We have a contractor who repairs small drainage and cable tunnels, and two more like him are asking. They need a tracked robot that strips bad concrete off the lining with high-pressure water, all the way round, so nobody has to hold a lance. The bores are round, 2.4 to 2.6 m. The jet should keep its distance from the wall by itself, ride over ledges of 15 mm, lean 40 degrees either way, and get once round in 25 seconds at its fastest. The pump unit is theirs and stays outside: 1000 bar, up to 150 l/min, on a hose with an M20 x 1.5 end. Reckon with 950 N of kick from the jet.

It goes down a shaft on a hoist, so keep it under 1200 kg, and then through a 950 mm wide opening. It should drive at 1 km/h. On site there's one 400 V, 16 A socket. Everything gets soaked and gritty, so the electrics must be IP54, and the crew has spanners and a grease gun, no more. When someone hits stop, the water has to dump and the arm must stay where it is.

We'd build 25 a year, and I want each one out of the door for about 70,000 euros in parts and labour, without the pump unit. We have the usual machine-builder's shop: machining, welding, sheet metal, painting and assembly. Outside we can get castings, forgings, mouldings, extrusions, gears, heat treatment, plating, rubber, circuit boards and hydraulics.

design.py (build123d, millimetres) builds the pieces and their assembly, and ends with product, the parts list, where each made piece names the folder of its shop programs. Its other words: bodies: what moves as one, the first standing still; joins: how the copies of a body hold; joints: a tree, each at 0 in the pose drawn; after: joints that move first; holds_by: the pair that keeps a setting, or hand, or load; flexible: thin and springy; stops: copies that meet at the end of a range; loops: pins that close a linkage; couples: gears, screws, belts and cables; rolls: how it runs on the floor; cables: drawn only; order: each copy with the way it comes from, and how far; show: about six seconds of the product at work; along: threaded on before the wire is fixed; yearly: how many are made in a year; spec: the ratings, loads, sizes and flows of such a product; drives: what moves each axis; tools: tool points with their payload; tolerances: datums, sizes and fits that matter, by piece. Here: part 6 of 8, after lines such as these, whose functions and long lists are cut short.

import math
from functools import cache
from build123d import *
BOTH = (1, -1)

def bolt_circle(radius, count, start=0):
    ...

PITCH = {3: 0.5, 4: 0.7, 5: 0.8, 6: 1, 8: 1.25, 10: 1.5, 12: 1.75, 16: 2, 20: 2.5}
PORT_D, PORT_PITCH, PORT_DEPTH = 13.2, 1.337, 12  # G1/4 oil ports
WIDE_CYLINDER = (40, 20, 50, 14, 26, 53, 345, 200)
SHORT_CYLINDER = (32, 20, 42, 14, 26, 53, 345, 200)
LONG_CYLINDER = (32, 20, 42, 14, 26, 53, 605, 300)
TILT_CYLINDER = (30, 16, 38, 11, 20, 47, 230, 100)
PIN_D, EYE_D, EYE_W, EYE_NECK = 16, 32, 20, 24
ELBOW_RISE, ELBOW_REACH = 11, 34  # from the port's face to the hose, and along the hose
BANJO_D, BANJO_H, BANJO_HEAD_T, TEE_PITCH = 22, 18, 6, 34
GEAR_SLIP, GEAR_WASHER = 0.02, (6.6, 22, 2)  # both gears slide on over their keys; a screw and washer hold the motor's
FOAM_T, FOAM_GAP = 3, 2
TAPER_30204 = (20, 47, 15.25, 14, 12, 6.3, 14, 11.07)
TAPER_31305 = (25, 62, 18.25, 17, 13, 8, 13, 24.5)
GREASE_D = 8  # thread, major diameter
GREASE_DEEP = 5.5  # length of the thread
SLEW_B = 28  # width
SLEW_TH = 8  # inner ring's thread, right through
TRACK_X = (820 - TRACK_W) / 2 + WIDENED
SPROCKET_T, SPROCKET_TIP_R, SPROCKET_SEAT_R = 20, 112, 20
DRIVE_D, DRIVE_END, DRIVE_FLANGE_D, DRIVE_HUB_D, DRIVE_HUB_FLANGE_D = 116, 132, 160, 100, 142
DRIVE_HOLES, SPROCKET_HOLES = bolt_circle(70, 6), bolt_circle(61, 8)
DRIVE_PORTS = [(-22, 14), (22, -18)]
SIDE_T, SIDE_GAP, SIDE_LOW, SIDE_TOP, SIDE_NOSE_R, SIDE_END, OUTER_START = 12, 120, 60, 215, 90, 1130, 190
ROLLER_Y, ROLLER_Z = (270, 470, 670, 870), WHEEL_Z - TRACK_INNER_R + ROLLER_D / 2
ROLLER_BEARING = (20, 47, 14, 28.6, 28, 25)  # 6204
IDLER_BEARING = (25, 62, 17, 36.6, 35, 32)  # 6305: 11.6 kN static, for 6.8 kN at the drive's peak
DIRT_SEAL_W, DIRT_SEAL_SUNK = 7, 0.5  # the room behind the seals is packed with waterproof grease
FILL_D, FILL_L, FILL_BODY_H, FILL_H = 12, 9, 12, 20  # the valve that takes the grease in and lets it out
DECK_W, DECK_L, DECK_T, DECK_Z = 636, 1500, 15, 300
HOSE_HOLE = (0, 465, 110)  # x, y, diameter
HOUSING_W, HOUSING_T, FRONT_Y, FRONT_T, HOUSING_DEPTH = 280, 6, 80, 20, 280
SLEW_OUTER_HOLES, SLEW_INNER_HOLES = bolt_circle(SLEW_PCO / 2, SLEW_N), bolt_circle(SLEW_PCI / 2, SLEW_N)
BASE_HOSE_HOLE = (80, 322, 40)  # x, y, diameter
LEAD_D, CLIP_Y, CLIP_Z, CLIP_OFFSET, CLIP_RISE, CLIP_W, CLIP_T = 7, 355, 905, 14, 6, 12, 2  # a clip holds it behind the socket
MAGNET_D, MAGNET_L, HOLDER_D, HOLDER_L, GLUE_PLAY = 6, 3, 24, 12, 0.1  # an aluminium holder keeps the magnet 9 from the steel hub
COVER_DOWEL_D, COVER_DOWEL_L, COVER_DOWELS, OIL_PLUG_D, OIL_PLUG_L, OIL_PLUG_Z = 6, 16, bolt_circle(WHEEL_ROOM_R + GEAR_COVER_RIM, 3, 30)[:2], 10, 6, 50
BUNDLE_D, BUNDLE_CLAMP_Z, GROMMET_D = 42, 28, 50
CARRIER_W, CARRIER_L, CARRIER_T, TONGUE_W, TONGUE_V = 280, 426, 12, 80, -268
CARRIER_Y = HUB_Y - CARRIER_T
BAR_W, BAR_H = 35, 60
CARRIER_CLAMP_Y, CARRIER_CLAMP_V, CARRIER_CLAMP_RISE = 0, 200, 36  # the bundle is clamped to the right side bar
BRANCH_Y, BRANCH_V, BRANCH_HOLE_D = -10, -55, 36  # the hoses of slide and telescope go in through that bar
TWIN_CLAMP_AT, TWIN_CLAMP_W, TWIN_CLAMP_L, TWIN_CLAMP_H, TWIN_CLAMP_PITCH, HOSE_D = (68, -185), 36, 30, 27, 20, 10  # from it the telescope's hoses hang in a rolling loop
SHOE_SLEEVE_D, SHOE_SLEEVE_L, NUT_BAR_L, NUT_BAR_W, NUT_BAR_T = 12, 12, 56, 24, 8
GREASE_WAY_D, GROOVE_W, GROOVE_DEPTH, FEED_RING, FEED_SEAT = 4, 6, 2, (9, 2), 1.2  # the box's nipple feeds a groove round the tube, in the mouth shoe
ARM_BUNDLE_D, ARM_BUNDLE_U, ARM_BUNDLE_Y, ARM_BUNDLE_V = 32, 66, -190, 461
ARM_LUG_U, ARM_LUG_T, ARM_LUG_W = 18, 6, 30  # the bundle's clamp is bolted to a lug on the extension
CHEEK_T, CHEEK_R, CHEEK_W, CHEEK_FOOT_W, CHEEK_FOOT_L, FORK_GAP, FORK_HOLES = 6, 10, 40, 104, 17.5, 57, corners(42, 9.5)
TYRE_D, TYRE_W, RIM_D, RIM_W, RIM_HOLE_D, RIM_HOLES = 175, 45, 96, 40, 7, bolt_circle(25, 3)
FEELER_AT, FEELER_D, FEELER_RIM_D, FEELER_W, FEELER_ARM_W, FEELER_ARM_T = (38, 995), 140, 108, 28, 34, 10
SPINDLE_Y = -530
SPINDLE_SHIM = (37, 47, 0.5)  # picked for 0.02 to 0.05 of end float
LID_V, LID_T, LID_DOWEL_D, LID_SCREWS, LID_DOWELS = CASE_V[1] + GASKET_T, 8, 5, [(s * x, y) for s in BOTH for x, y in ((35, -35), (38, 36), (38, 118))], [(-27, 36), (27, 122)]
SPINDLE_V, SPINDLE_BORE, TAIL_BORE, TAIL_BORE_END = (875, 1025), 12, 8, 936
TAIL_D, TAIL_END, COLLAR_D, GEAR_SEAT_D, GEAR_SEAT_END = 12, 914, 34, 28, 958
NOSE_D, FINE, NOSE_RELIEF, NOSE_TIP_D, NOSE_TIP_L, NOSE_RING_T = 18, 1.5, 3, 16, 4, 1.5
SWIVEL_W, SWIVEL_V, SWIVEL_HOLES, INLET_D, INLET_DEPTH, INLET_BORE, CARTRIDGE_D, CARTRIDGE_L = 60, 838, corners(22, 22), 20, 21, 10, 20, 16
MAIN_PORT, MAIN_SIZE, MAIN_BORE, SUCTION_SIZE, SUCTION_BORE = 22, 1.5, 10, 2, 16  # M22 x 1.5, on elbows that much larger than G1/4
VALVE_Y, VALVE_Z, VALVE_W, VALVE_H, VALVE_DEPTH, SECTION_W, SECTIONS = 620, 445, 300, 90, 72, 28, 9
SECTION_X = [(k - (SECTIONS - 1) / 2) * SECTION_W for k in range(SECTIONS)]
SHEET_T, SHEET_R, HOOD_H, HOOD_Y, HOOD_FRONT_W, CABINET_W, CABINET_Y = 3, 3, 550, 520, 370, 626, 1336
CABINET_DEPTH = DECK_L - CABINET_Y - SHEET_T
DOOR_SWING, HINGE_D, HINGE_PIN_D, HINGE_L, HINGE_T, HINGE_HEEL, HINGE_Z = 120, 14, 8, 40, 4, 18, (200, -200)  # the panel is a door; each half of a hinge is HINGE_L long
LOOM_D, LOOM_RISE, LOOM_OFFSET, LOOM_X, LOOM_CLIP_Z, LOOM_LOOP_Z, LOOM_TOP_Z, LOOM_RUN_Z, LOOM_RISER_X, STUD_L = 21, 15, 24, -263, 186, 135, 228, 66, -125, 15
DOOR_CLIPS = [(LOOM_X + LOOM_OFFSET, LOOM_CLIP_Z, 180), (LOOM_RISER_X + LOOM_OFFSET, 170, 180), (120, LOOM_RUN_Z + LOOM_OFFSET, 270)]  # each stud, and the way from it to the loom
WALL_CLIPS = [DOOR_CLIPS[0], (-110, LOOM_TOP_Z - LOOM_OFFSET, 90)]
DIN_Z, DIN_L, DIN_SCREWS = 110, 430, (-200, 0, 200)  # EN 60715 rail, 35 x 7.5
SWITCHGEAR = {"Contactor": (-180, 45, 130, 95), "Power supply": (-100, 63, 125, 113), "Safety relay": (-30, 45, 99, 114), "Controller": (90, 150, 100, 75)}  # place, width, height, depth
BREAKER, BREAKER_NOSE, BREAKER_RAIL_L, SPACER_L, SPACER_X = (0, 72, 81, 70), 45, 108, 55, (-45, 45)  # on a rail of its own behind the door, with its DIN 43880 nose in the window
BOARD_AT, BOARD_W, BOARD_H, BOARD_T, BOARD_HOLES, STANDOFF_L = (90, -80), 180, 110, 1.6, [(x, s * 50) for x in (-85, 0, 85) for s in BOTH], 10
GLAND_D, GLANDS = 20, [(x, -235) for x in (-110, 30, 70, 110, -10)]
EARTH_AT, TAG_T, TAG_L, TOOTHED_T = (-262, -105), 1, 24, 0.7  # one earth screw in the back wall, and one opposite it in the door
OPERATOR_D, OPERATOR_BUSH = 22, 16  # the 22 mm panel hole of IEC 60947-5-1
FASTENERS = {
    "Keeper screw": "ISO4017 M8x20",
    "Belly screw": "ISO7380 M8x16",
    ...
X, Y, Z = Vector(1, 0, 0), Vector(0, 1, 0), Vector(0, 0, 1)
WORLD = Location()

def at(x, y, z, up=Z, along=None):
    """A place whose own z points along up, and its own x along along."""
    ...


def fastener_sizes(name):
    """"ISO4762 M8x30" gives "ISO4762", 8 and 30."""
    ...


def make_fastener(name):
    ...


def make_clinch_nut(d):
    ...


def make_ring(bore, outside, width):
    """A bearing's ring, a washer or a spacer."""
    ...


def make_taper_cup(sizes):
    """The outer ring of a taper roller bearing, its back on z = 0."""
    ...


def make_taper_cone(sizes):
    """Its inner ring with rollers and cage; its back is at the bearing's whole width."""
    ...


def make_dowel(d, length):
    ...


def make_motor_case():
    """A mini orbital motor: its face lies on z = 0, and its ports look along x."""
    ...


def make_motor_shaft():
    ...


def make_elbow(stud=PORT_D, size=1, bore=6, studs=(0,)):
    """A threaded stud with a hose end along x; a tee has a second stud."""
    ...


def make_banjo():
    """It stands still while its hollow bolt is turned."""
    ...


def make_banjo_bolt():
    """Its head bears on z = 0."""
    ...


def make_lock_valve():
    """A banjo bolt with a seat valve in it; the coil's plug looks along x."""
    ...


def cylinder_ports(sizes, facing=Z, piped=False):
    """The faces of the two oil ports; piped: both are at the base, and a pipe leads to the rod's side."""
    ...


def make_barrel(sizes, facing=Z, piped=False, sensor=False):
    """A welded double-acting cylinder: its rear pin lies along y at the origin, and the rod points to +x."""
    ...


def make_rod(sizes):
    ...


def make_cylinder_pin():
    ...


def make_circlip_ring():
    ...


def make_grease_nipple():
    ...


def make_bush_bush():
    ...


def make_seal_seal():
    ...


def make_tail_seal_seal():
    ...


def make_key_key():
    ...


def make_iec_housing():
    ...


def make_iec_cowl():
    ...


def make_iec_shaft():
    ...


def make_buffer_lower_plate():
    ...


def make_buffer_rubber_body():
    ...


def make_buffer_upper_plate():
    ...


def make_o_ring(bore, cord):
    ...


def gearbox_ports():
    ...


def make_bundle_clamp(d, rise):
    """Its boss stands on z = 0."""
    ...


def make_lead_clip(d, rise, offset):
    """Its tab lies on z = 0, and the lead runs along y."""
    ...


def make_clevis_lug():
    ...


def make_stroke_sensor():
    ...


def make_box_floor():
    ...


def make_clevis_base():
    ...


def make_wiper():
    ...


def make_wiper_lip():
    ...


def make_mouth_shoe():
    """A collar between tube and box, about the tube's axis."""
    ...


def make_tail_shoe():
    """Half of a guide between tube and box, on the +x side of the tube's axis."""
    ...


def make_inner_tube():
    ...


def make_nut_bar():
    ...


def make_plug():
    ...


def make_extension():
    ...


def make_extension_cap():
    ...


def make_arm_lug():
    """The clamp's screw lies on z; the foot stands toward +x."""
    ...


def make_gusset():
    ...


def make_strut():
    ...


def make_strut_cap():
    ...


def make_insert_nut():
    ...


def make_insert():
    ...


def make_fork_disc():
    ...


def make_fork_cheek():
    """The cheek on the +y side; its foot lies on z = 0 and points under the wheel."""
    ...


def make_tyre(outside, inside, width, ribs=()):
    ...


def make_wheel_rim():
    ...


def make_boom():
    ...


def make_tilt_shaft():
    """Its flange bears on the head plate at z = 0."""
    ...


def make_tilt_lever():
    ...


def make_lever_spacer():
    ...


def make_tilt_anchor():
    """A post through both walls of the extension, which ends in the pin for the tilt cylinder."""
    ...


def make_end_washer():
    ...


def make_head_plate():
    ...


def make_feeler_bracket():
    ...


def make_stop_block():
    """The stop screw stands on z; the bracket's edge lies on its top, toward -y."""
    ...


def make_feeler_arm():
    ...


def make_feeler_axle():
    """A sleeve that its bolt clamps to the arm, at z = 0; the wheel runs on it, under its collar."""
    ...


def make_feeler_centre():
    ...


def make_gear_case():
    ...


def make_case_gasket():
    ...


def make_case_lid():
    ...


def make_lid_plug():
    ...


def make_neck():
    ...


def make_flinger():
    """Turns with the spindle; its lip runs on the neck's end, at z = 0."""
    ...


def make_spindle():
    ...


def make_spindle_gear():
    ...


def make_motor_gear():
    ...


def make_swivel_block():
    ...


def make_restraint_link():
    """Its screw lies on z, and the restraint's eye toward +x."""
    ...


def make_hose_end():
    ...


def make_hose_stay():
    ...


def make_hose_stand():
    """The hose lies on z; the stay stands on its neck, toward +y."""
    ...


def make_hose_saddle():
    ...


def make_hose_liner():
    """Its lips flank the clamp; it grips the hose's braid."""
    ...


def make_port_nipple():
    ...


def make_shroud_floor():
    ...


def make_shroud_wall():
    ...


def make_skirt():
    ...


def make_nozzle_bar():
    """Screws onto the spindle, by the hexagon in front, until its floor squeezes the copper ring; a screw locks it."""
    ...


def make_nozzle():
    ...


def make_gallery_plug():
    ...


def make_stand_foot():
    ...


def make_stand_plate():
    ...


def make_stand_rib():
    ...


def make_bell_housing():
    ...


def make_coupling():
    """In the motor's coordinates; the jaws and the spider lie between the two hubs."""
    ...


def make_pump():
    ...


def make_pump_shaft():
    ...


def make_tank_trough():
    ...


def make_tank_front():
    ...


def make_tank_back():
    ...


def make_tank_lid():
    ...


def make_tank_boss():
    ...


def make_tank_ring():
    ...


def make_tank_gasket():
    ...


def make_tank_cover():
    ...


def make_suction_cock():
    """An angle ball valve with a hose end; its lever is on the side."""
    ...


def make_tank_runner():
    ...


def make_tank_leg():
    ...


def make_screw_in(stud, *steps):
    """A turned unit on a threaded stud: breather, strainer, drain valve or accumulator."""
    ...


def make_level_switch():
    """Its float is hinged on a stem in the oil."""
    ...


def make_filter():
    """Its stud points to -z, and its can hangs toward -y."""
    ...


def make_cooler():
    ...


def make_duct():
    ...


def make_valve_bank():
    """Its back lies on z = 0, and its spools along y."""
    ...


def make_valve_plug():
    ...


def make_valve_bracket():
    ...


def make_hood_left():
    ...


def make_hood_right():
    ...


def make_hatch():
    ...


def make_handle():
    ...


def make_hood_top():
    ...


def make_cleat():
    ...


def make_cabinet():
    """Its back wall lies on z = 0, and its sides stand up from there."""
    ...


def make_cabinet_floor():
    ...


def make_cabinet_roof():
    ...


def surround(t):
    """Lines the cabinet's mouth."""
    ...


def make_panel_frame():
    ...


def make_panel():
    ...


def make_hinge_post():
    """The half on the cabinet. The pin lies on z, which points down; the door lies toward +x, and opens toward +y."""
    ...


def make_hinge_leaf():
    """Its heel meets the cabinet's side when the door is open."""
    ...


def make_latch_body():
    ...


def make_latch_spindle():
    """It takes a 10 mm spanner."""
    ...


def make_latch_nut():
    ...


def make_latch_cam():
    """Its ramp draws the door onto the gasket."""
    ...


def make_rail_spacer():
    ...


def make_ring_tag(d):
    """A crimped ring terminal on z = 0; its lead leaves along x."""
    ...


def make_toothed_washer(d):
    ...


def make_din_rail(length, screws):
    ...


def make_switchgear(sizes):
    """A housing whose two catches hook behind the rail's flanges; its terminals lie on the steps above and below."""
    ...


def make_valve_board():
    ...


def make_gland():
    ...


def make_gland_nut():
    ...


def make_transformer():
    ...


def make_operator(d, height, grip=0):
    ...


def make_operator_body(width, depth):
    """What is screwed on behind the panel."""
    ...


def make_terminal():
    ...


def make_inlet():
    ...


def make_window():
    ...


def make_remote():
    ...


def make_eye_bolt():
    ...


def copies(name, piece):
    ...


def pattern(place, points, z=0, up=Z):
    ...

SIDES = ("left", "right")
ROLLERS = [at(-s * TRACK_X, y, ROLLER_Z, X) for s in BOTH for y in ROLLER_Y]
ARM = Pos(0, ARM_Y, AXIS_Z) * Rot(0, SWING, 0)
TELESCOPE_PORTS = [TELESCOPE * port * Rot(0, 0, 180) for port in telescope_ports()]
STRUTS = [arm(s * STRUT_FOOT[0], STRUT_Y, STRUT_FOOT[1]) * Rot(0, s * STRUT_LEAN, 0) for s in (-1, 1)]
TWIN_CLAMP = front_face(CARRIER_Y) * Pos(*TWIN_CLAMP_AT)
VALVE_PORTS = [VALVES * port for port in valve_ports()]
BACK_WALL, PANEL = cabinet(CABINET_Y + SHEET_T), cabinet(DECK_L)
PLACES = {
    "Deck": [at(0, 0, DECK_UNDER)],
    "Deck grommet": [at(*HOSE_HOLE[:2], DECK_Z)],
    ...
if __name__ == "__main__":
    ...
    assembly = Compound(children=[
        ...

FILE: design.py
        *copies("Box floor", make_box_floor()),  # Box floor
        *copies("Stroke sensor", make_stroke_sensor()),  # Stroke sensor
        *copies("Sensor screw", make_fastener(FASTENERS["Sensor screw"])),  # Sensor screw
        *copies("Box nipple", make_grease_nipple()),  # Box nipple
        *copies("Rail nipple", make_grease_nipple()),  # Rail nipple
        *copies("Clevis base", make_clevis_base()),  # Clevis base
        *copies("Clevis lug", make_clevis_lug()),  # Clevis lug
        *copies("Clevis bolt", make_fastener(FASTENERS["Clevis bolt"])),  # Clevis bolt
        *copies("Clevis pin", make_cylinder_pin()),  # Clevis pin
        *copies("Clevis circlip", make_circlip_ring()),  # Clevis circlip
        *copies("Mouth shoe", make_mouth_shoe()),  # Mouth shoe
        *copies("Feed ring", make_o_ring(*FEED_RING)),  # Feed ring
        *copies("Mouth shoe screw", make_fastener(FASTENERS["Mouth shoe screw"])),  # Mouth shoe screw
        *copies("Wiper lip", make_wiper_lip()),  # Wiper lip
        *copies("Wiper", make_wiper()),  # Wiper
        *copies("Wiper screw", make_fastener(FASTENERS["Wiper screw"])),  # Wiper screw
        *copies("Telescope barrel", make_barrel(LONG_CYLINDER, -Y, piped=True)),  # Telescope barrel
        *copies("Telescope rod", make_rod(LONG_CYLINDER)),  # Telescope rod
        *copies("Telescope banjo", make_banjo()),  # Telescope banjo
        *copies("Telescope burst valve", make_banjo_bolt()),  # Telescope burst valve
        *copies("Inner tube", make_inner_tube()),  # Inner tube
        *copies("Nut bar", make_nut_bar()),  # Nut bar
        *copies("Plug", make_plug()),  # Plug
        *copies("Rod pin", make_dowel(PIN_D, 55)),  # Rod pin
        *copies("Tail shoe", make_tail_shoe()),  # Tail shoe
        *copies("Tail shoe sleeve", make_ring(8.4, SHOE_SLEEVE_D - 0.05, SHOE_SLEEVE_L)),  # Tail shoe sleeve
        *copies("Tail shoe screw", make_fastener(FASTENERS["Tail shoe screw"])),  # Tail shoe screw
        *copies("Extension", make_extension()),  # Extension
        *copies("Extension cap", make_extension_cap()),  # Extension cap
        *copies("Extension bolt", make_fastener(FASTENERS["Extension bolt"])),  # Extension bolt
        *copies("Arm lug", make_arm_lug()),  # Arm lug
        *copies("Arm clamp", make_bundle_clamp(ARM_BUNDLE_D, ARM_BUNDLE_U - ARM_LUG_U)),  # Arm clamp
        *copies("Arm clamp screw", make_fastener(FASTENERS["Arm clamp screw"])),  # Arm clamp screw
        *copies("Gusset", make_gusset()),  # Gusset
        *copies("Gusset bolt", make_fastener(FASTENERS["Gusset bolt"])),  # Gusset bolt
        *copies("Gusset nut", make_fastener(FASTENERS["Gusset nut"])),  # Gusset nut
        *copies("Strut", make_strut()),  # Strut
        *copies("Strut cap", make_strut_cap()),  # Strut cap
        *copies("Draw bolt", make_fastener(FASTENERS["Draw bolt"])),  # Draw bolt
        *copies("Insert nut", make_insert_nut()),  # Insert nut
        *copies("Insert", make_insert()),  # Insert
        *copies("Fork disc", make_fork_disc()),  # Fork disc

        *copies("Fork cheek", make_fork_cheek()),  # Fork cheek
        *copies("Fork bolt", make_fastener(FASTENERS["Fork bolt"])),  # Fork bolt
        *copies("Fork nut", make_fastener(FASTENERS["Fork nut"])),  # Fork nut
        *copies("Wheel tyre", make_tyre(TYRE_D, RIM_D, TYRE_W, (-7, 0, 7))),  # Wheel tyre
        *copies("Wheel rim", make_wheel_rim()),  # Wheel rim
        *copies("Wheel sleeve", make_ring(12.1, 17, FORK_GAP)),  # Wheel sleeve
        *copies("Wheel bolt", make_fastener(FASTENERS["Wheel bolt"])),  # Wheel bolt
        *copies("Wheel nut", make_fastener(FASTENERS["Wheel nut"])),  # Wheel nut
        *copies("Boom", make_boom()),  # Boom
        *copies("Boom bush", make_bush_bush()),  # Boom bush
        *copies("Tilt anchor", make_tilt_anchor()),  # Tilt anchor
        *copies("Anchor circlip", make_circlip_ring()),  # Anchor circlip
        *copies("Tilt barrel", make_barrel(TILT_CYLINDER, sensor=True)),  # Tilt barrel
        *copies("Tilt rod", make_rod(TILT_CYLINDER)),  # Tilt rod
        *copies("Tilt banjo", make_banjo()),  # Tilt banjo
        *copies("Tilt burst valve", make_banjo_bolt()),  # Tilt burst valve
        *copies("Tilt shaft", make_tilt_shaft()),  # Tilt shaft
        *copies("Tilt lever", make_tilt_lever()),  # Tilt lever
        *copies("Lever spacer", make_lever_spacer()),  # Lever spacer
        *copies("Lever pin", make_cylinder_pin()),  # Lever pin
        *copies("Lever circlip", make_circlip_ring()),  # Lever circlip
        *copies("End washer", make_end_washer()),  # End washer
        *copies("End bolt", make_fastener(FASTENERS["End bolt"])),  # End bolt
        *copies("Head plate", make_head_plate()),  # Head plate
        *copies("Head plate bolt", make_fastener(FASTENERS["Head plate bolt"])),  # Head plate bolt
        *copies("Feeler bracket", make_feeler_bracket()),  # Feeler bracket
        *copies("Case screw", make_fastener(FASTENERS["Case screw"])),  # Case screw
        *copies("Feeler arm", make_feeler_arm()),  # Feeler arm
        *copies("Feeler bolt", make_fastener(FASTENERS["Feeler bolt"])),  # Feeler bolt
        *copies("Stop block", make_stop_block()),  # Stop block
        *copies("Stop nut", make_fastener(FASTENERS["Stop nut"])),  # Stop nut
        *copies("Stop screw", make_fastener(FASTENERS["Stop screw"])),  # Stop screw
        *copies("Feeler axle", make_feeler_axle()),  # Feeler axle
        *copies("Feeler axle bolt", make_fastener(FASTENERS["Feeler axle bolt"])),  # Feeler axle bolt
        *copies("Feeler nut", make_fastener(FASTENERS["Feeler nut"])),  # Feeler nut
        *copies("Feeler tyre", make_tyre(FEELER_D, FEELER_RIM_D, FEELER_W - 2)),  # Feeler tyre
        *copies("Feeler centre", make_feeler_centre()),  # Feeler centre
        *copies("Gear case", make_gear_case()),  # Gear case
        *copies("Rotor motor", make_motor_case()),  # Rotor motor
        *copies("Rotor motor shaft", make_motor_shaft()),  # Rotor motor shaft
        *copies("Rotor motor screw", make_fastener(FASTENERS["Rotor motor screw"])),  # Rotor motor screw
        *copies("Port nipple", make_port_nipple()),  # Port nipple
        *copies("Rotor elbow", make_elbow(studs=(0, TEE_PITCH))),  # Rotor elbow
        *copies("Motor gear", make_motor_gear()),  # Motor gear
        *copies("Gear washer", make_ring(*GEAR_WASHER)),  # Gear washer
        *copies("Gear screw", make_fastener(FASTENERS["Gear screw"])),  # Gear screw
        *copies("Spindle", make_spindle()),  # Spindle
        *copies("Spindle key", make_key_key()),  # Spindle key
        *copies("Spindle gear", make_spindle_gear()),  # Spindle gear
        *copies("Spindle bearing cup", make_taper_cup(TAPER_30204)),  # Spindle bearing cup
        *copies("Spindle bearing cone", make_taper_cone(TAPER_30204)),  # Spindle bearing cone
        *copies("Thrust bearing cup", make_taper_cup(TAPER_31305)),  # Thrust bearing cup
        *copies("Thrust bearing cone", make_taper_cone(TAPER_31305)),  # Thrust bearing cone
        *copies("Spindle shim", make_ring(*SPINDLE_SHIM)),  # Spindle shim
        *copies("Tail seal", make_tail_seal_seal()),  # Tail seal
        *copies("Lid dowel", make_dowel(LID_DOWEL_D, 12)),  # Lid dowel
        *copies("Case gasket", make_case_gasket()),  # Case gasket
        *copies("Case lid", make_case_lid()),  # Case lid
        *copies("Lid screw", make_fastener(FASTENERS["Lid screw"])),  # Lid screw
        *copies("Lid plug", make_lid_plug()),  # Lid plug
        *copies("Neck", make_neck()),  # Neck
        *copies("Neck seal", make_seal_seal()),  # Neck seal
        *copies("Neck nipple", make_grease_nipple()),  # Neck nipple
        *copies("Flinger", make_flinger()),  # Flinger
        *copies("Seal cartridge", make_ring(TAIL_D + 0.04, CARTRIDGE_D - 0.02, CARTRIDGE_L)),  # Seal cartridge
        *copies("Swivel block", make_swivel_block()),  # Swivel block
        *copies("Restraint link", make_restraint_link()),  # Restraint link
        *copies("Restraint screw", make_fastener(FASTENERS["Restraint screw"])),  # Restraint screw
        *copies("Swivel screw", make_fastener(FASTENERS["Swivel screw"])),  # Swivel screw
        *copies("Water hose end", make_hose_end()),  # Water hose end
        *copies("Hose stay", make_hose_stay()),  # Hose stay
        *copies("Hose stand", make_hose_stand()),  # Hose stand
        *copies("Hose liner", make_hose_liner()),  # Hose liner
        *copies("Hose saddle", make_hose_saddle()),  # Hose saddle
        *copies("Saddle screw", make_fastener(FASTENERS["Saddle screw"])),  # Saddle screw
        *copies("Shroud floor", make_shroud_floor()),  # Shroud floor
        *copies("Shroud wall", make_shroud_wall()),  # Shroud wall
        *copies("Shroud screw", make_fastener(FASTENERS["Shroud screw"])),  # Shroud screw
        *copies("Skirt", make_skirt()),  # Skirt
        *copies("Nozzle bar", make_nozzle_bar()),  # Nozzle bar
        *copies("Nose ring", make_ring(SPINDLE_BORE, NOSE_TIP_D, NOSE_RING_T)),  # Nose ring
        *copies("Nose lock screw", make_fastener(FASTENERS["Nose lock screw"])),  # Nose lock screw
        *copies("Nozzle", make_nozzle()),  # Nozzle
        *copies("Gallery plug", make_gallery_plug()),  # Gallery plug
        *copies("Buffer foot", make_buffer_lower_plate()),  # Buffer foot
        *copies("Buffer rubber", make_buffer_rubber_body()),  # Buffer rubber
        *copies("Buffer head", make_buffer_upper_plate()),  # Buffer head
        *copies("Buffer nut", make_fastener(FASTENERS["Buffer nut"])),  # Buffer nut
        *copies("Stand foot", make_stand_foot()),  # Stand foot
        *copies("Stand plate", make_stand_plate()),  # Stand plate
        *copies("Stand rib", make_stand_rib()),  # Stand rib
        *copies("Stand bolt", make_fastener(FASTENERS["Stand bolt"])),  # Stand bolt
        *copies("Motor", make_iec_housing()),  # Motor
        *copies("Motor cowl", make_iec_cowl()),  # Motor cowl
        *copies("Motor shaft", make_iec_shaft()),  # Motor shaft
        *copies("Coupling", make_coupling()),  # Coupling
        *copies("Bell housing", make_bell_housing()),  # Bell housing
        *copies("Motor bolt", make_fastener(FASTENERS["Motor bolt"])),  # Motor bolt
        *copies("Motor nut", make_fastener(FASTENERS["Motor nut"])),  # Motor nut
        *copies("Pump", make_pump()),  # Pump
        *copies("Pump shaft", make_pump_shaft()),  # Pump shaft
        *copies("Pump screw", make_fastener(FASTENERS["Pump screw"])),  # Pump screw
        *copies("Valve bracket", make_valve_bracket()),  # Valve bracket
        *copies("Valve bracket bolt", make_fastener(FASTENERS["Valve bracket bolt"])),  # Valve bracket bolt
        *copies("Valve bank", make_valve_bank()),  # Valve bank
        *copies("Valve plug", make_valve_plug()),  # Valve plug
        *copies("Valve screw", make_fastener(FASTENERS["Valve screw"])),  # Valve screw
        *copies("Valve banjo", make_banjo()),  # Valve banjo
        *copies("Banjo bolt", make_banjo_bolt()),  # Banjo bolt
        *copies("Lock valve", make_lock_valve()),  # Lock valve
        *copies("Accumulator", make_screw_in(PORT_D, (18, 0, 80), (64, 80, 165))),  # Accumulator
        *copies("Cooler", make_cooler()),  # Cooler
        *copies("Cooler duct", make_duct()),  # Cooler duct
        *copies("Cooler bolt", make_fastener(FASTENERS["Cooler bolt"])),  # Cooler bolt
        *copies("Tank leg", make_tank_leg()),  # Tank leg
        *copies("Tank leg bolt", make_fastener(FASTENERS["Tank leg bolt"])),  # Tank leg bolt
        *copies("Tank runner", make_tank_runner()),  # Tank runner
        *copies("Tank bolt", make_fastener(FASTENERS["Tank bolt"])),  # Tank bolt
        *copies("Tank trough", make_tank_trough()),  # Tank trough
        *copies("Tank front", make_tank_front()),  # Tank front
        *copies("Tank back", make_tank_back()),  # Tank back
        *copies("Tank lid", make_tank_lid()),  # Tank lid
        *copies("Tank boss", make_tank_boss()),  # Tank boss
        *copies("Tank ring", make_tank_ring()),  # Tank ring
        *copies("Strainer", make_screw_in(MAIN_PORT, (30, 0, 8), (64, 8, 58))),  # Strainer
        *copies("Tank gasket", make_tank_gasket()),  # Tank gasket
        *copies("Tank cover", make_tank_cover()),  # Tank cover
        *copies("Tank cover screw", make_fastener(FASTENERS["Tank cover screw"])),  # Tank cover screw
        *copies("Drain valve", make_screw_in(MAIN_PORT, (28, 0, 22), (16, 22, 42))),  # Drain valve
        *copies("Return filter", make_filter()),  # Return filter
        *copies("Level switch", make_level_switch()),  # Level switch
        *copies("Breather", make_screw_in(MAIN_PORT, (30, 0, 6), (44, 6, 26))),  # Breather
        *copies("Suction cock", make_suction_cock()),  # Suction cock
        *copies("Suction elbow", make_elbow(MAIN_PORT, SUCTION_SIZE, SUCTION_BORE)),  # Suction elbow
        *copies("Pump elbow", make_elbow(MAIN_PORT, MAIN_SIZE, MAIN_BORE)),  # Pump elbow
        *copies("Valve end elbow", make_elbow(MAIN_PORT, MAIN_SIZE, MAIN_BORE)),  # Valve end elbow
        *copies("Cooler elbow", make_elbow(MAIN_PORT, MAIN_SIZE, MAIN_BORE)),  # Cooler elbow
        *copies("Filter elbow", make_elbow(MAIN_PORT, MAIN_SIZE, MAIN_BORE)),  # Filter elbow
        *copies("Hood left", make_hood_left()),  # Hood left
        *copies("Hood right", make_hood_right()),  # Hood right
        *copies("Hood top", make_hood_top()),  # Hood top
        *copies("Hatch nut", make_clinch_nut(6)),  # Hatch nut
        *copies("Hatch", make_hatch()),  # Hatch
        *copies("Hatch screw", make_fastener(FASTENERS["Hatch screw"])),  # Hatch screw
        *copies("Hood handle", make_handle()),  # Hood handle
        *copies("Handle screw", make_fastener(FASTENERS["Handle screw"])),  # Handle screw
        *copies("Cleat", make_cleat()),  # Cleat
        *copies("Hood screw", make_fastener(FASTENERS["Hood screw"])),  # Hood screw
        *copies("Cabinet", make_cabinet()),  # Cabinet
        *copies("Cabinet floor", make_cabinet_floor()),  # Cabinet floor
        *copies("Cabinet roof", make_cabinet_roof()),  # Cabinet roof
        *copies("Panel frame", make_panel_frame()),  # Panel frame
        *copies("Panel gasket", surround(FOAM_T)),  # Panel gasket
        *copies("Rail nut", make_clinch_nut(5)),  # Rail nut
        *copies("Wall nut", make_clinch_nut(6)),  # Wall nut
        *copies("Flange nut", make_clinch_nut(5)),  # Flange nut
        *copies("Panel earth nut", make_clinch_nut(6)),  # Panel earth nut
        *copies("Hinge nut", make_clinch_nut(5)),  # Hinge nut
        *copies("Loom stud", make_dowel(6, STUD_L)),  # Loom stud
        *copies("Loom clip", make_lead_clip(LOOM_D, LOOM_RISE, LOOM_OFFSET)),  # Loom clip
        *copies("Loom clip nut", make_fastener(FASTENERS["Loom clip nut"])),  # Loom clip nut
        *copies("Cabinet bolt", make_fastener(FASTENERS["Cabinet bolt"])),  # Cabinet bolt
        *copies("Mounting rail", make_din_rail(DIN_L, DIN_SCREWS)),  # Mounting rail
        *copies("Mounting rail screw", make_fastener(FASTENERS["Mounting rail screw"])),  # Mounting rail screw
        *copies("Contactor", make_switchgear(SWITCHGEAR["Contactor"])),  # Contactor
        *copies("Power supply", make_switchgear(SWITCHGEAR["Power supply"])),  # Power supply
        *copies("Safety relay", make_switchgear(SWITCHGEAR["Safety relay"])),  # Safety relay
        *copies("Controller", make_switchgear(SWITCHGEAR["Controller"])),  # Controller
        *copies("Board standoff", make_ring(3, 4.2, STANDOFF_L)),  # Board standoff
        *copies("Valve board", make_valve_board()),  # Valve board
        *copies("Board screw", make_fastener(FASTENERS["Board screw"])),  # Board screw
        *copies("Earth screw", make_fastener(FASTENERS["Earth screw"])),  # Earth screw
        *copies("Earth tag", make_ring_tag(6)),  # Earth tag
        *copies("Earth washer", make_toothed_washer(6)),  # Earth washer
        *copies("Earth nut", make_fastener(FASTENERS["Earth nut"])),  # Earth nut
        *copies("Deck earth tag", make_ring_tag(8)),  # Deck earth tag
        *copies("Deck earth washer", make_toothed_washer(8)),  # Deck earth washer
        *copies("Deck earth screw", make_fastener(FASTENERS["Deck earth screw"])),  # Deck earth screw
        *copies("Gland", make_gland()),  # Gland
        *copies("Gland nut", make_gland_nut()),  # Gland nut
        *copies("Transformer", make_transformer()),  # Transformer
        *copies("Transformer screw", make_fastener(FASTENERS["Transformer screw"])),  # Transformer screw
        *copies("Panel", make_panel()),  # Panel
        *copies("Hinge post", make_hinge_post()),  # Hinge post
        *copies("Hinge leaf", make_hinge_leaf()),  # Hinge leaf
        *copies("Hinge screw", make_fastener(FASTENERS["Hinge screw"])),  # Hinge screw
        *copies("Latch body", make_latch_body()),  # Latch body
        *copies("Latch spindle", make_latch_spindle()),  # Latch spindle
        *copies("Latch nut", make_latch_nut()),  # Latch nut
        *copies("Latch cam", make_latch_cam()),  # Latch cam
        *copies("Latch screw", make_fastener(FASTENERS["Latch screw"])),  # Latch screw
        *copies("Rail spacer", make_rail_spacer()),  # Rail spacer
        *copies("Breaker rail", make_din_rail(BREAKER_RAIL_L, SPACER_X)),  # Breaker rail
        *copies("Earth leakage breaker", make_switchgear(BREAKER)),  # Earth leakage breaker
        *copies("Spacer screw", make_fastener(FASTENERS["Spacer screw"])),  # Spacer screw
        *copies("Stop button", make_operator(40, 30)),  # Stop button
        *copies("Reset button", make_operator(24, 19)),  # Reset button
        *copies("Start button", make_operator(24, 19)),  # Start button
        *copies("Contact block", make_operator_body(30, 45)),  # Contact block
        *copies("Isolator handle", make_operator(48, 22, 16)),  # Isolator handle
        *copies("Isolator", make_operator_body(48, 62)),  # Isolator
        *copies("Speed knob", make_operator(26, 24, 5)),  # Speed knob
        *copies("Speed potentiometer", make_operator_body(30, 34)),  # Speed potentiometer
        *copies("Pump socket", make_operator(26, 22)),  # Pump socket
        *copies("Pump socket block", make_operator_body(30, 34)),  # Pump socket block
        *copies("Terminal", make_terminal()),  # Terminal
        *copies("Mains inlet", make_inlet()),  # Mains inlet
        *copies("Breaker window", make_window()),  # Breaker window
        *copies("Flange screw", make_fastener(FASTENERS["Flange screw"])),  # Flange screw
        *copies("Remote box", make_remote()),  # Remote box
        *copies("Eye bolt", make_eye_bolt()),  # Eye bolt
    ])


# ---------------------------------------------------------------- The product


def every(*names):
    return [f"{name}-{k + 1}" for name in names for k in range(len(PLACES[name]))]


def share(k, count, *names):
    """The kth of count equal shares of each piece's copies: those of one side, one roller or one block."""
    return [copy for name in names for n in [len(PLACES[name]) // count] for copy in every(name)[k * n:(k + 1) * n]]


def door_clips(*names):
    return [copy for name in names for copy in every(name)[:len(DOOR_CLIPS)]]


def wall_clips(*names):
    return [copy for name in names for copy in every(name)[len(DOOR_CLIPS):]]


def joined(name, to, how):
    """Joins each copy of one piece to its own copy of another."""
    first, second = every(name), every(to)
    count = max(len(first), len(second))
    return [[first[k * len(first) // count], second[k * len(second) // count], how] for k in range(count)]


def place_of(copy):
    name, _, number = copy.rpartition("-")
    return PLACES[name][int(number) - 1]


def point(place, x=0, y=0, z=0):
    return [round(c, 3) for c in (place * Pos(x, y, z)).position]


def way(place, direction=Z):
    return [round(c, 6) + 0.0 for c in (place * Pos(direction)).position - place.position]


def put(names, direction=Z, travel=100):
    return {"put": [names] if isinstance(names, str) else names, "from": list(direction), "travel": travel}


def axially(names, travel=None, sign=1):
    """Steps that bring copies in along their own axes: a screw by its length."""
    steps = {}
    for copy in every(names) if isinstance(names, str) else names:
        steps.setdefault((copy.rpartition("-")[0], *way(place_of(copy), Z * sign)), []).append(copy)
    return [put(some, direction, travel or (fastener_sizes(FASTENERS[name])[2] or 15) + 2) for (name, *direction), some in steps.items()]


def group(name, *steps):
    return {"group": name, "steps": list(steps)}


def made(folder, material, finish):
    return {"folder": folder, "material": material, "finish": finish}


def bought(name, material, finish, grams, *threads):
    return {"bought": name, "material": material, "finish": finish, "grams": grams, "threads": [t for some in threads for t in some]}


def grommet(hole, bore, grams):
    return bought(f"push-in grommet {bore} x {hole}", "rubber EPDM", "black rubber", grams)


def dirt_seal(bearing, grams):
    return bought(f"triple-lip dirt seal {bearing[4]} x {bearing[1]} x {DIRT_SEAL_W}, NBR on a steel case", "rubber NBR", "black rubber", grams)


def foam_strip(width, grams, t=FOAM_T):
    return bought(f"self-adhesive EPDM foam strip {width} x {t}", "foam", "black rubber", grams)


def thread(d, depth, *places, pitch=None, male=False):
    """Threads that run down the z of each place."""
    return [{"male": male, "d": d, "pitch": pitch or PITCH[d], "from": point(p), "to": point(p, z=-depth)} for p in places]


def ports(*places):
    return thread(PORT_D, PORT_DEPTH, *places, pitch=PORT_PITCH)


def hinge(name, on, moves, place, span=None):
    return {"name": name, "type": "hinge", "on": on, "moves": moves, "at": point(place), "axis": way(place), **({"range": span} if span else {})}


def slide(name, on, moves, place, out, stroke):
    """A slide along the x of a cylinder's place."""
    return {"name": name, "type": "slide", "on": on, "moves": moves, "at": point(place), "axis": way(place, X), "range": [-out, stroke - out]}


def on(body, place, *points):
    """Points that a cable passes, on one body."""
    return [(body, (place * Pos(p)).position, None) for p in points]


def outlet(body, place, at=(0, 0, 0), direction=Z):
    """Where a cable leaves a fitting or a terminal, and which way."""
    return [(body, (place * Pos(at)).position, Vector(*way(place, Vector(direction))))]


def hose_end(body, elbow, size=1):
    return outlet(body, elbow, (size * ELBOW_REACH, 0, size * ELBOW_RISE), X)


def banjo_end(body, banjo):
    return outlet(body, banjo, (ELBOW_REACH, 0, BANJO_H / 2), X)


def cable(d, finish, *stretches):
    points, through = [p for stretch in stretches for p in stretch], []
    for k, (body, here, heading) in enumerate(points):
        if heading is None:
            heading = (points[min(k + 1, len(points) - 1)][1] - here) / max((points[min(k + 1, len(points) - 1)][1] - here).length, 1)
            heading += (here - points[max(k - 1, 0)][1]) / max((here - points[max(k - 1, 0)][1]).length, 1)
        elif k == len(points) - 1:
            heading = -heading
        through.append([body, [round(c, 1) for c in here], [round(c, 3) for c in heading.normalized()]])
    return {"d": d, "finish": finish, "through": through}


S355, S235, C45, STAINLESS, ALUMINIUM, ACETAL = "structural steel S355", "mild steel S235", "steel C45", "stainless steel 304", "aluminium 6061-T6", "acetal (POM)"
BLACK, ARM_BLACK, YELLOW, ZINC = "black paint", "#2e2e31 paint", "#e2b41c paint", "zinc steel"
ALLOY, BEARING_STEEL = "alloy steel 42CrMo4", "bearing steel 100Cr6"
TUBE_GREY, ORANGE, BLACK_ANODISED, BRASSY = "#48464a paint", "#c4613c paint", "#26262a anodised aluminium", "#c9b66b zinc steel"
CIRCLIP_16 = {**bought("shaft circlip DIN 471 16 x 1, groove 15.2 x 1.1", "spring steel", "blackened spring steel", 0.756), "flexible": True}
NIPPLE = bought("grease nipple M8x1, DIN 71412 A, straight", ZINC, ZINC, 4.4, thread(8, 5.5, Location(), pitch=1, male=True))
ELBOW = bought("hydraulic elbow G1/4 with crimped hose end DN6, 400 bar", "steel", BRASSY, 70, thread(PORT_D, PORT_DEPTH - 2, Location(), pitch=PORT_PITCH, male=True))
ORBITAL = "mini orbital hydraulic motor 12.5 cm3, 16 mm keyed shaft, 180 bar, with cross-line relief valve and speed sensor"
BANJO = bought("banjo G1/4 with bonded seals and crimped hose end DN6, 350 bar", "steel", ZINC, 55)
BANJO_THREAD = thread(PORT_D, PORT_DEPTH - 2, at(0, 0, -BANJO_H), pitch=PORT_PITCH, male=True)
BURST_VALVE = bought("banjo bolt G1/4 with hose-burst valve, closing at 6 l/min", "steel", ZINC, 40, BANJO_THREAD)
FOLLOWING_FLOW = 25  # l/min, or 520 mm/s of the telescope; a 20 mm ledge at full swing speed and reach asks for 19.3


TRAVEL_DRIVE = "hydraulic travel drive: orbital motor 50 cm3, planetary gearbox 1:6.2, spring brake, pulse sensor, 700 N m"
CYLINDER_40 = "hydraulic cylinder 40/20 x 200, eye ends for 16 mm pins, 180 bar"
BEARING_6305 = "deep groove ball bearing 6305-2RS, 25 x 62 x 17"


def roller_steps(k, count, name):
    mine = lambda *names: share(k, count, *names)
    rings = zip(mine(f"{name} bearing outer ring"), mine(f"{name} bearing inner ring"), (X, -X))
    return [put(mine(name)), put(mine(f"{name} axle"), X, 130), *[put([outer, inner], direction, 45) for outer, inner, direction in rings], *axially(mine(f"{name} spacer"), 20),
            *axially(mine(f"{name} seal"), 12, -1)]


def side_frame_steps(k):
    """Welds one side frame, and fits its drive, rollers, idler and track."""
    mine, inboard = lambda *names: share(k, 2, *names), X * BOTH[k]
    rollers = range(k * len(ROLLER_Y), (k + 1) * len(ROLLER_Y))
    return [
        put(mine("Inner plate")), put(mine("Top plate"), -inboard), put(mine("Bulkhead"), -inboard), put(mine("Outer plate"), -inboard), put(mine("Skid")),
        put(mine("Drive guard"), inboard), put(mine("Slide beam"), inboard), put(mine("Side frame lug"), inboard),
        put(mine("Travel drive", "Travel drive hub"), -inboard, 200), *axially(mine("Drive screw")), put(mine("Sprocket"), -inboard), *axially(mine("Sprocket screw")), *axially(mine("Drive elbow"), 15),
        *[step for r in rollers for step in (group(f"roller {r + 1}", *roller_steps(r, len(ROLLERS), "Roller")), put(f"@roller {r + 1}", -Z))], *axially(mine("Roller bolt")),
        group(f"{SIDES[k]} tensioner",
              put(mine("Yoke web")), *axially(mine("Yoke leg"), 20), put(mine("Recoil spring"), -Y), put(mine("Tension cylinder"), -Y, 175), *axially(mine("Recoil nut"), 30),
              group(f"{SIDES[k]} piston", put(mine("Tension piston")), put(mine("Piston seal"), Y, 15)), put(f"@{SIDES[k]} piston", -Y, 65), *axially(mine("Tension valve", "Tension nipple"), 12),
              group(f"{SIDES[k]} idler", *roller_steps(k, 2, "Idler")), put(f"@{SIDES[k]} idler", Y, 200), *axially(mine("Slipper"), 10), *axially(mine("Idler screw"))),
        put(f"@{SIDES[k]} tensioner", Y, 530),
        {"put": mine("Track"), "in_place": "wound"},
    ]


SLEWING_BEARING = "bolted crossed roller bearing 115 x 240 x 28, static 135 kN"
HARD_DOWEL = bought("hardened dowel pin 10 m6 x 30, steel, ISO 8734", BEARING_STEEL, "ground steel", 18.3)
SLEW_GEARBOX = "hydraulic slew drive 1000 N m: orbital motor 32 cm3, counterbalance valve, spring brake, sealed planetary gearbox 1:14, hardened pinion module 4 x 20"
GLAND_NUT = bought("gland lock nut M20 x 1.5", "brass", "nickel", 6, thread(GLAND_D, 4, at(0, 0, 4), pitch=FINE))
GASKET_PAPER = "#55705c card"  # oil-proof gasket paper


CYLINDER_300 = "hydraulic cylinder 32/20 x 300, long rod, both ports side by side at the base, 180 bar"
CYLINDER_200 = "hydraulic cylinder 32/20 x 200, eye ends for 16 mm pins, 180 bar, side ports, with stroke sensor, CANopen"
WALL_WHEEL = "solid rubber wheel 175 x 45, steel rim on ball bearings, bore 12, 200 kg"
OUTWARD, ACROSS = Vector(*way(ARM)), Vector(*way(ARM, X))


def fork_steps(k):
    mine, along = lambda *names: share(k, 2, *names), way(STRUTS[k])
    return [put(mine("Fork disc")), *axially(mine("Insert"), 20, -1), *axially(mine("Insert nut"), 20, -1), *[put(cheek, along, 20) for cheek in mine("Fork cheek")],
            *axially(mine("Fork bolt")), *axially(mine("Fork nut")), put(mine("Wheel tyre", "Wheel rim", "Wheel sleeve"), along, 130), *axially(mine("Wheel bolt")), *axially(mine("Wheel nut"))]


BEARING_30204 = "taper roller bearing 30204, 20 x 47 x 15.25"
BEARING_31305 = "steep taper roller bearing 31305, 25 x 62 x 18.25, C = 38 kN, Y = 0.72"
CYLINDER_100 = "hydraulic cylinder 30/16 x 100, eye ends for 16 mm pins, 180 bar, with stroke sensor, CANopen"
FEELER_WHEEL = "spoked nylon wheel 140 x 28 with hard rubber tread, plain bore 20, 200 kg"
HARD_STAINLESS = "stainless steel 420"  # tempered to 34 HRC wherever it holds the water


IEC_MOTOR = "IEC induction motor 132M B5, 7.5 kW, 1450 rpm, 400/690 V"
BUFFER = "rubber buffer mount 50 x 30 M10, stud 28 mm and tapped hole"
GEAR_PUMP = "gear pump group 2, 14 cm3, 20 l/min at 180 bar"
VALVE_BANK = ("load-sensing proportional valve bank, 9 sections, 24 V 0.8 A coils, relief 180 bar, pilot checks; "
              "a 110 bar load-sense limiter on the slide's pushing port; "
              "the last section reduces and relieves, 5 to 60 bar, and when centred vents its lines and its accumulator port to the tank")
DOOR_HINGE = f"screw-on enclosure hinge {HINGE_D} x {2 * HINGE_L} with a stop at {DOOR_SWING} degrees, 30 kg a pair"
DOOR_LATCH = "quarter-turn enclosure latch M22 x 1.5 with a 10 mm hexagon head, IP65"
DOOR_LATCHES = ("upper latch", "lower latch")
OPERATOR_THREAD = thread(OPERATOR_D, OPERATOR_BUSH, WORLD, pitch=FINE, male=True)
OPERATOR_NUT = thread(OPERATOR_D, OPERATOR_BUSH - 1, at(0, 0, 0, -Z), pitch=FINE)
MAIN_STUD = thread(MAIN_PORT, PORT_DEPTH - 2, WORLD, pitch=FINE, male=True)
MAIN_ELBOW = bought("hydraulic elbow M22 x 1.5 with crimped hose end DN10, 330 bar", "steel", ZINC, 220, MAIN_STUD)


def main_ports(*places):
    return thread(MAIN_PORT, PORT_DEPTH, *places, pitch=FINE)


HOSE, WRAP, STEEL_BRAID, LEAD = "black rubber", "#2f2b29 rubber", "#c9c4bc plastic", "dark grey plastic"
MAIN_HOSE_D, SUCTION_HOSE_D, EARTH = 17, 25, "#b5c227 plastic"
BUNDLE_START = Vector(-83, 420, 530)
SLEEVE_START, SLEEVE_END, SLEEVE_WAY = (0, SPINDLE_Y, 590), (-83, -590, 998), (-0.06, 0, -1)  # the braided sleeve on the water hose
ON_DOOR = CABINET_DEPTH - SHEET_T  # from the back wall to the door
SECTIONS_FOR = ("slide", "tilt", "rotor", "swing", "left widening", "right widening", "left", "right", "telescope")  # from left to right


def from_valve(name, k):
    """A hose leaves the upper (k = 0) or lower port of a section, and turns forward through the hood's opening."""
    section, s = SECTIONS_FOR.index(name), BOTH[k]
    return banjo_end("frame", VALVE_PORTS[2 * section + k]) + on("frame", WORLD, (SECTION_X[section] * 0.98, 505, VALVE_Z + s * 88))


def under_deck(name, k, x):
    """Down through the deck's hole."""
    y = HOSE_HOLE[1] + (-18, 14)[k]
    return from_valve(name, k) + on("frame", WORLD, *[(SECTION_X[SECTIONS_FOR.index(name)] * 0.7, 455, 490)][:1 - k], (x, y, DECK_Z - 5))


def slack(s, z):
    """Bights under the deck, which pay out as a track is widened."""
    return on("frame", WORLD, *[(s * x, y, z) for x, y in ((22, 395), (118, 335), (20, 260), (118, 185), (24, 115))])


def track_hose(side_k, k):
    s, name = -BOTH[side_k], SIDES[side_k]
    return cable(HOSE_D, STEEL_BRAID, under_deck(name, k, 5 + 20 * side_k), slack(s, 268 - 12 * k), on("frame", WORLD, (s * (50 + 12 * k) - 20, 35, 263 - 10 * k), (s * 135, 15, 236 - 26 * k)),
                 on(f"{name} frame", WORLD, (s * (TRACK_X - DRIVE_END - 45), 30 + 25 * k, 222 - 26 * k)), hose_end(f"{name} frame", PLACES["Drive elbow"][2 * side_k + (k + side_k) % 2]))


def in_bundle(u, y, v):
    """A place in the bundle under the carrier's clamp, so far off its middle."""
    return outlet("carrier", ARM, (CARRIER_W / 2 + CARRIER_CLAMP_RISE + u, CARRIER_CLAMP_Y + y, v), -Z)


def branch(y, v):
    """Out of the bundle, and in through the side bar's hole."""
    u, r = CARRIER_W / 2 + CARRIER_CLAMP_RISE - v, 4 * HOSE_D
    return [*in_bundle(-v, y, 60), *outlet("carrier", ARM, (u, BRANCH_Y + y, BRANCH_V + v + r), -Z),
            *[p for far in (u - r, CARRIER_W / 2 - BAR_W + 8) for p in outlet("carrier", ARM, (far, BRANCH_Y + y, BRANCH_V + v), -X)]]


def rolling_loop(off, end):
    """Down through the twin clamp, so far off its middle, and in a half circle up to a point (u, y, v) of the slide."""
    start = Vector(TWIN_CLAMP_AT[0] + off, CARRIER_Y - TWIN_CLAMP_H / 2, end[2])
    span = Vector(end) - start
    return [*outlet("carrier", ARM, (start.X, 0, BRANCH_V - 45), -Z), *[p for s in BOTH for p in outlet("carrier", TWIN_CLAMP, (off, s * TWIN_CLAMP_L / 2, TWIN_CLAMP_H / 2), -Y)],
            *outlet("slide", ARM, start, -Z), *outlet("slide", ARM, start + span / 2 - Z * span.length / 2, span.normalized())]


def telescope_hose(k):
    tail = (ARM.inverse() * TELESCOPE_PORTS[k] * Pos(ELBOW_REACH, 0, BANJO_H / 2)).position
    return cable(HOSE_D, HOSE, branch(6, BOTH[k] * 6), rolling_loop(-BOTH[k] * TWIN_CLAMP_PITCH / 2, tuple(tail)), banjo_end("slide", TELESCOPE_PORTS[k]))


def behind(place, at=(0, 0, 0)):
    return outlet("frame", place, at)


def terminal(name, s, x=0):
    """A terminal on top of (s = 1) or under a unit on a rail."""
    _, _, height, depth = SWITCHGEAR.get(name, BREAKER)
    return outlet("frame" if name in SWITCHGEAR else "door", PLACES[name][0], (x, s * height / 2, depth - 35), Y * s)


def inside(*points):
    return on("frame", BACK_WALL, *points)


def on_door(*points):
    return on("door", BACK_WALL, *points)


def through_gland(k):
    return inside((GLANDS[k][0], GLANDS[k][1] + 45, 50)) + outlet("frame", PLACES["Gland"][k], (0, 0, -10)) + outlet("frame", PLACES["Gland"][k], (0, 0, 24))


def plug_lead(k):
    return outlet("frame", PLACES["Valve plug"][k], (0, -24, 11), -Y)


def panel_lead(name, k, depth, s):
    """A terminal on top of (s = 1) or under a block behind the panel."""
    return outlet("door", PLACES[name][k], (0, -s * 22, depth - 8), -Y * s)


def tag_end(body, place):
    return outlet(body, place, (TAG_L, 0, 3.5), X)

def loom_way():
    """Along the door, down into the loop, and along the back wall: (body, place), with each place's z along the loom."""
    front, back, r, riser = ON_DOOR - LOOM_RISE, LOOM_RISE, LOOM_TOP_Z - LOOM_CLIP_Z - CLIP_W / 2, LOOM_RISER_X
    door = [(DOOR_CLIPS[2][0] + CLIP_W, LOOM_RUN_Z, -X), (riser + r, LOOM_RUN_Z, -X), (riser, LOOM_RUN_Z + r, Y), (riser, LOOM_TOP_Z - r, Y), (riser - r, LOOM_TOP_Z, -X),
            (LOOM_X + r, LOOM_TOP_Z, -X), (LOOM_X, LOOM_TOP_Z - r, -Y), (LOOM_X, LOOM_LOOP_Z, -Y)]
    wall = [(LOOM_X, LOOM_LOOP_Z, Y), (LOOM_X, LOOM_TOP_Z - r, Y), (LOOM_X + r, LOOM_TOP_Z, X), (WALL_CLIPS[1][0] + CLIP_W, LOOM_TOP_Z, X)]
    return [*[("door", at(x, z, front, heading, Z)) for x, z, heading in door], ("frame", at(LOOM_X, LOOM_LOOP_Z - (front - back) / 2, (front + back) / 2, -Z, -Y)),
            *[("frame", at(x, z, back, heading, -Z)) for x, z, heading in wall]]


def in_loom(first, last=None, off=(0, 0)):
    return [p for body, place in loom_way()[first:last] for p in outlet(body, BACK_WALL * place, (*off, 0))]


def door_lead(k, start, first, unit, x):
    """The kth of twelve leads round the mains cable: it joins the loom at its first place, and ends on top of a unit."""
    place, _, _, depth = SWITCHGEAR[unit]
    above = outlet("frame", BACK_WALL, (place + x - 12, LOOM_TOP_Z - 15, depth - 45), (1, -1, depth / 120))
    return cable(4, LEAD, start, in_loom(first, off=bolt_circle(8.3, 12)[k]), above, terminal(unit, 1, x))


def remote_cores():
    return outlet("door", PLACES["Gland"][-1], (0, 0, -10), -Z) + on_door((250, -175, 120), (232, -100, 135), (228, 20, 141))


product = {
    "name": "Hydrodemolition robot, tunnel fit",
    "yearly": 25,
    "pieces": {
        "Deck": made("deck", S355, BLACK),
        "Deck grommet": grommet(HOSE_HOLE[2], HOSE_HOLE[2] - 8, 38),
        "Frame wall": made("frame_wall", S355, BLACK),
        "Tail brace": made("tail_brace", S355, BLACK),
        "Lifting ring": bought("weld-on folding ring for lifting and lashing, 1.12 t in any direction", S355, BLACK, 330),
        "Sleeve": made("sleeve", S355, BLACK),
        "Wear strip": made("wear_strip", ACETAL, "black plastic"),
        "Keeper": made("keeper", S355, BLACK),
        "Cross bar": made("cross_bar", S355, BLACK),
        "Wall lug": made("widening_lug", S355, BLACK),
        "Belly guard": made("belly_guard", STAINLESS, "stainless steel"),
        "Inner plate": made("inner_plate", S355, BLACK),
        "Outer plate": made("outer_plate", S355, BLACK),
        "Top plate": made("top_plate", S355, BLACK),
        "Skid": made("skid", S355, BLACK),
        "Bulkhead": made("bulkhead", S355, BLACK),
        "Drive guard": made("drive_guard", S355, "dark grey paint"),
        "Slide beam": made("slide_beam", S355, "grey paint"),
        "Side frame lug": made("widening_lug", S355, BLACK),
        "Track": {**bought("rubber track 180 x 72 x 37, an endless belt with steel cords and cores", "rubber", "#303032 rubber", 29000), "flexible": True},
        "Travel drive": bought(TRAVEL_DRIVE, "cast iron", BLACK, 14000, thread(10, 12, *pattern(WORLD, DRIVE_HOLES, SIDE_GAP / 2)), ports(*pattern(WORLD, DRIVE_PORTS, DRIVE_END))),
        "Travel drive hub": bought(TRAVEL_DRIVE, "steel", BLACK, 5000, thread(10, 14, *pattern(WORLD, SPROCKET_HOLES, SPROCKET_T / 2, -Z))),
        "Drive elbow": ELBOW,
        "Sprocket": made("sprocket", "wear steel 450 HB", BLACK),
        "Roller": made("roller", C45, BLACK),
        "Roller axle": made("roller_axle", C45, ZINC),
        "Roller bearing outer ring": {"bought": "BEARING 6204"},
        "Roller bearing inner ring": {"bought": "BEARING 6204"},
        "Roller spacer": made("roller_spacer", STAINLESS, "stainless steel"),
        "Roller seal": dirt_seal(ROLLER_BEARING, 19),
        "Idler": made("idler", C45, BLACK),
        "Idler axle": made("idler_axle", C45, ZINC),
        "Idler bearing outer ring": bought(BEARING_6305, BEARING_STEEL, "ground steel", 150),
        "Idler bearing inner ring": bought(BEARING_6305, BEARING_STEEL, "ground steel", 80),
        "Idler spacer": made("idler_spacer", STAINLESS, "stainless steel"),
        "Idler seal": dirt_seal(IDLER_BEARING, 34),
        "Slipper": made("slipper", S355, ZINC),
        "Yoke web": made("yoke_web", S355, BLACK),
        "Yoke leg": made("yoke_leg", S355, BLACK),
        "Recoil spring": made("recoil_spring", "spring steel", BLACK),
        "Tension cylinder": made("tension_cylinder", C45, ZINC),
        "Tension valve": bought("track adjuster fill and bleed valve M12 x 1.5 taper, with captive spindle and side vent, 400 bar", "steel", ZINC, 32,
                                thread(FILL_D, FILL_L, WORLD, pitch=FINE, male=True), thread(GREASE_D, GREASE_DEEP + 1, at(0, 0, FILL_H), pitch=1)),
        "Tension nipple": NIPPLE,
        "Tension piston": made("tension_piston", STAINLESS, "stainless steel"),
        "Piston seal": {"bought": "ORING 20x3"},
        "Widening barrel": bought(CYLINDER_40, "steel", BLACK, 2350, ports(*cylinder_ports(WIDE_CYLINDER))),
        "Widening rod": bought(CYLINDER_40, "steel, hard chromed", "chrome", 1050),
        "Widening elbow": ELBOW,
        "Widening pin": made("cylinder_pin", ALLOY, ZINC),
        "Widening circlip": CIRCLIP_16,
        "Post": made("post", S355, BLACK),
        "Base plate": made("base_plate", S355, ARM_BLACK),
        "Front plate": made("front_plate", S355, ARM_BLACK),
        "Housing shell": made("housing_shell", S235, ARM_BLACK),
        "Housing tab": made("tab", S355, ARM_BLACK),
        "Housing gasket": foam_strip(HOUSING_T, 3),
        "Base grommet": grommet(BASE_HOSE_HOLE[2], BASE_HOSE_HOLE[2] - 8, 11),
        "Housing cover": made("housing_cover", S235, ARM_BLACK),
        "Hub seal": bought("radial lip seal 160 x 190 x 13, type AS, NBR", "rubber NBR", "black rubber", 190),
        "Slewing bearing outer ring": bought(SLEWING_BEARING, "bearing steel", "ground steel", 3971),
        "Slewing bearing inner ring": bought(SLEWING_BEARING, "bearing steel", "ground steel", 2829, thread(SLEW_TH, SLEW_B, *pattern(WORLD, SLEW_INNER_HOLES, SLEW_B))),
        "Hub": made("hub", ALLOY, "blackened steel"),
        "Hub dowel": HARD_DOWEL,
        "Magnet holder": made("magnet_holder", ALUMINIUM, "aluminium"),
        "Encoder magnet": {"bought": f"MAGNET {MAGNET_D}x{MAGNET_L}"},
        "Swing gearbox": bought(SLEW_GEARBOX, "cast iron", BLACK, 20000, ports(*gearbox_ports())),
        "Swing pinion": bought(SLEW_GEARBOX, "case-hardening steel 16MnCr5", "ground steel", 4200),
        "Gear cover dowel": {"bought": f"ISO2338 {COVER_DOWEL_D}x{COVER_DOWEL_L}"},
        "Gear cover gasket": made("gear_cover_gasket", "card", GASKET_PAPER),
        "Gear cover": made("gear_cover", "aluminium A356", ARM_BLACK),
        "Gear cover vent": bought("pressure relief vent M10 x 1 taper, opening at 0.2 bar", "brass", "brass", 8, thread(OIL_PLUG_D, OIL_PLUG_L, WORLD, pitch=1, male=True)),
        "Gear cover plug": bought("taper plug M10 x 1, DIN 906", "brass", "brass", 3, thread(OIL_PLUG_D, OIL_PLUG_L, WORLD, pitch=1, male=True)),
        "Gear cover nipple": NIPPLE,
        "Swing elbow": ELBOW,
        "Swing encoder": bought("absolute magnetic encoder 24 V, 16 bit, CANopen, O-ring on its nose, M12 plug, IP69K", STAINLESS, "stainless steel", 280),
        "Encoder socket": bought("five-pole bulkhead connector M20 x 1.5 with its plug, IP68", "brass", "nickel", 110, thread(GLAND_D, 12, WORLD, pitch=FINE, male=True)),
        "Socket nut": GLAND_NUT,
        "Lead clip": bought("rubber-lined P-clip 7, for M6", ZINC, ZINC, 5),
        "Hose support": made("hose_support", STAINLESS, "stainless steel"),
        "Hose grommet": grommet(GROMMET_D, BUNDLE_D + 2, 7),
        "Hose coil": made("hose_coil", STAINLESS, "stainless steel"),
        "Bundle clamp": bought("rubber-lined pipe clamp 42, M8 boss", ZINC, ZINC, 90, thread(8, 13, at(0, 0, 0, -Z))),
        "Carrier": made("carrier", S355, ARM_BLACK),
        "Side bar": made("side_bar", S355, ARM_BLACK),
        "Carrier lug": made("slide_lug", S355, ARM_BLACK),
        "Carrier clamp": bought("rubber-lined pipe clamp 42, short M8 boss", ZINC, ZINC, 85, thread(8, 13, at(0, 0, 0, -Z))),
        "Twin clamp": bought("twin hose clamp 2 x 10 with cover plate, DIN 3015-3", "PP", "black plastic", 35),
        "Guide block": made("guide_block", ALUMINIUM, "#eceaea anodised aluminium"),
        "Guide liner": made("guide_liner", ACETAL, "black plastic"),
        "Slide barrel": bought(CYLINDER_200, "steel", BLACK, 1770, ports(*cylinder_ports(SHORT_CYLINDER, Y))),
        "Slide rod": bought(CYLINDER_200, "steel, hard chromed", "chrome", 960),
        "Slide banjo": BANJO,
        "Slide burst valve": BURST_VALVE,
        "Slide pin": made("cylinder_pin", ALLOY, ZINC),
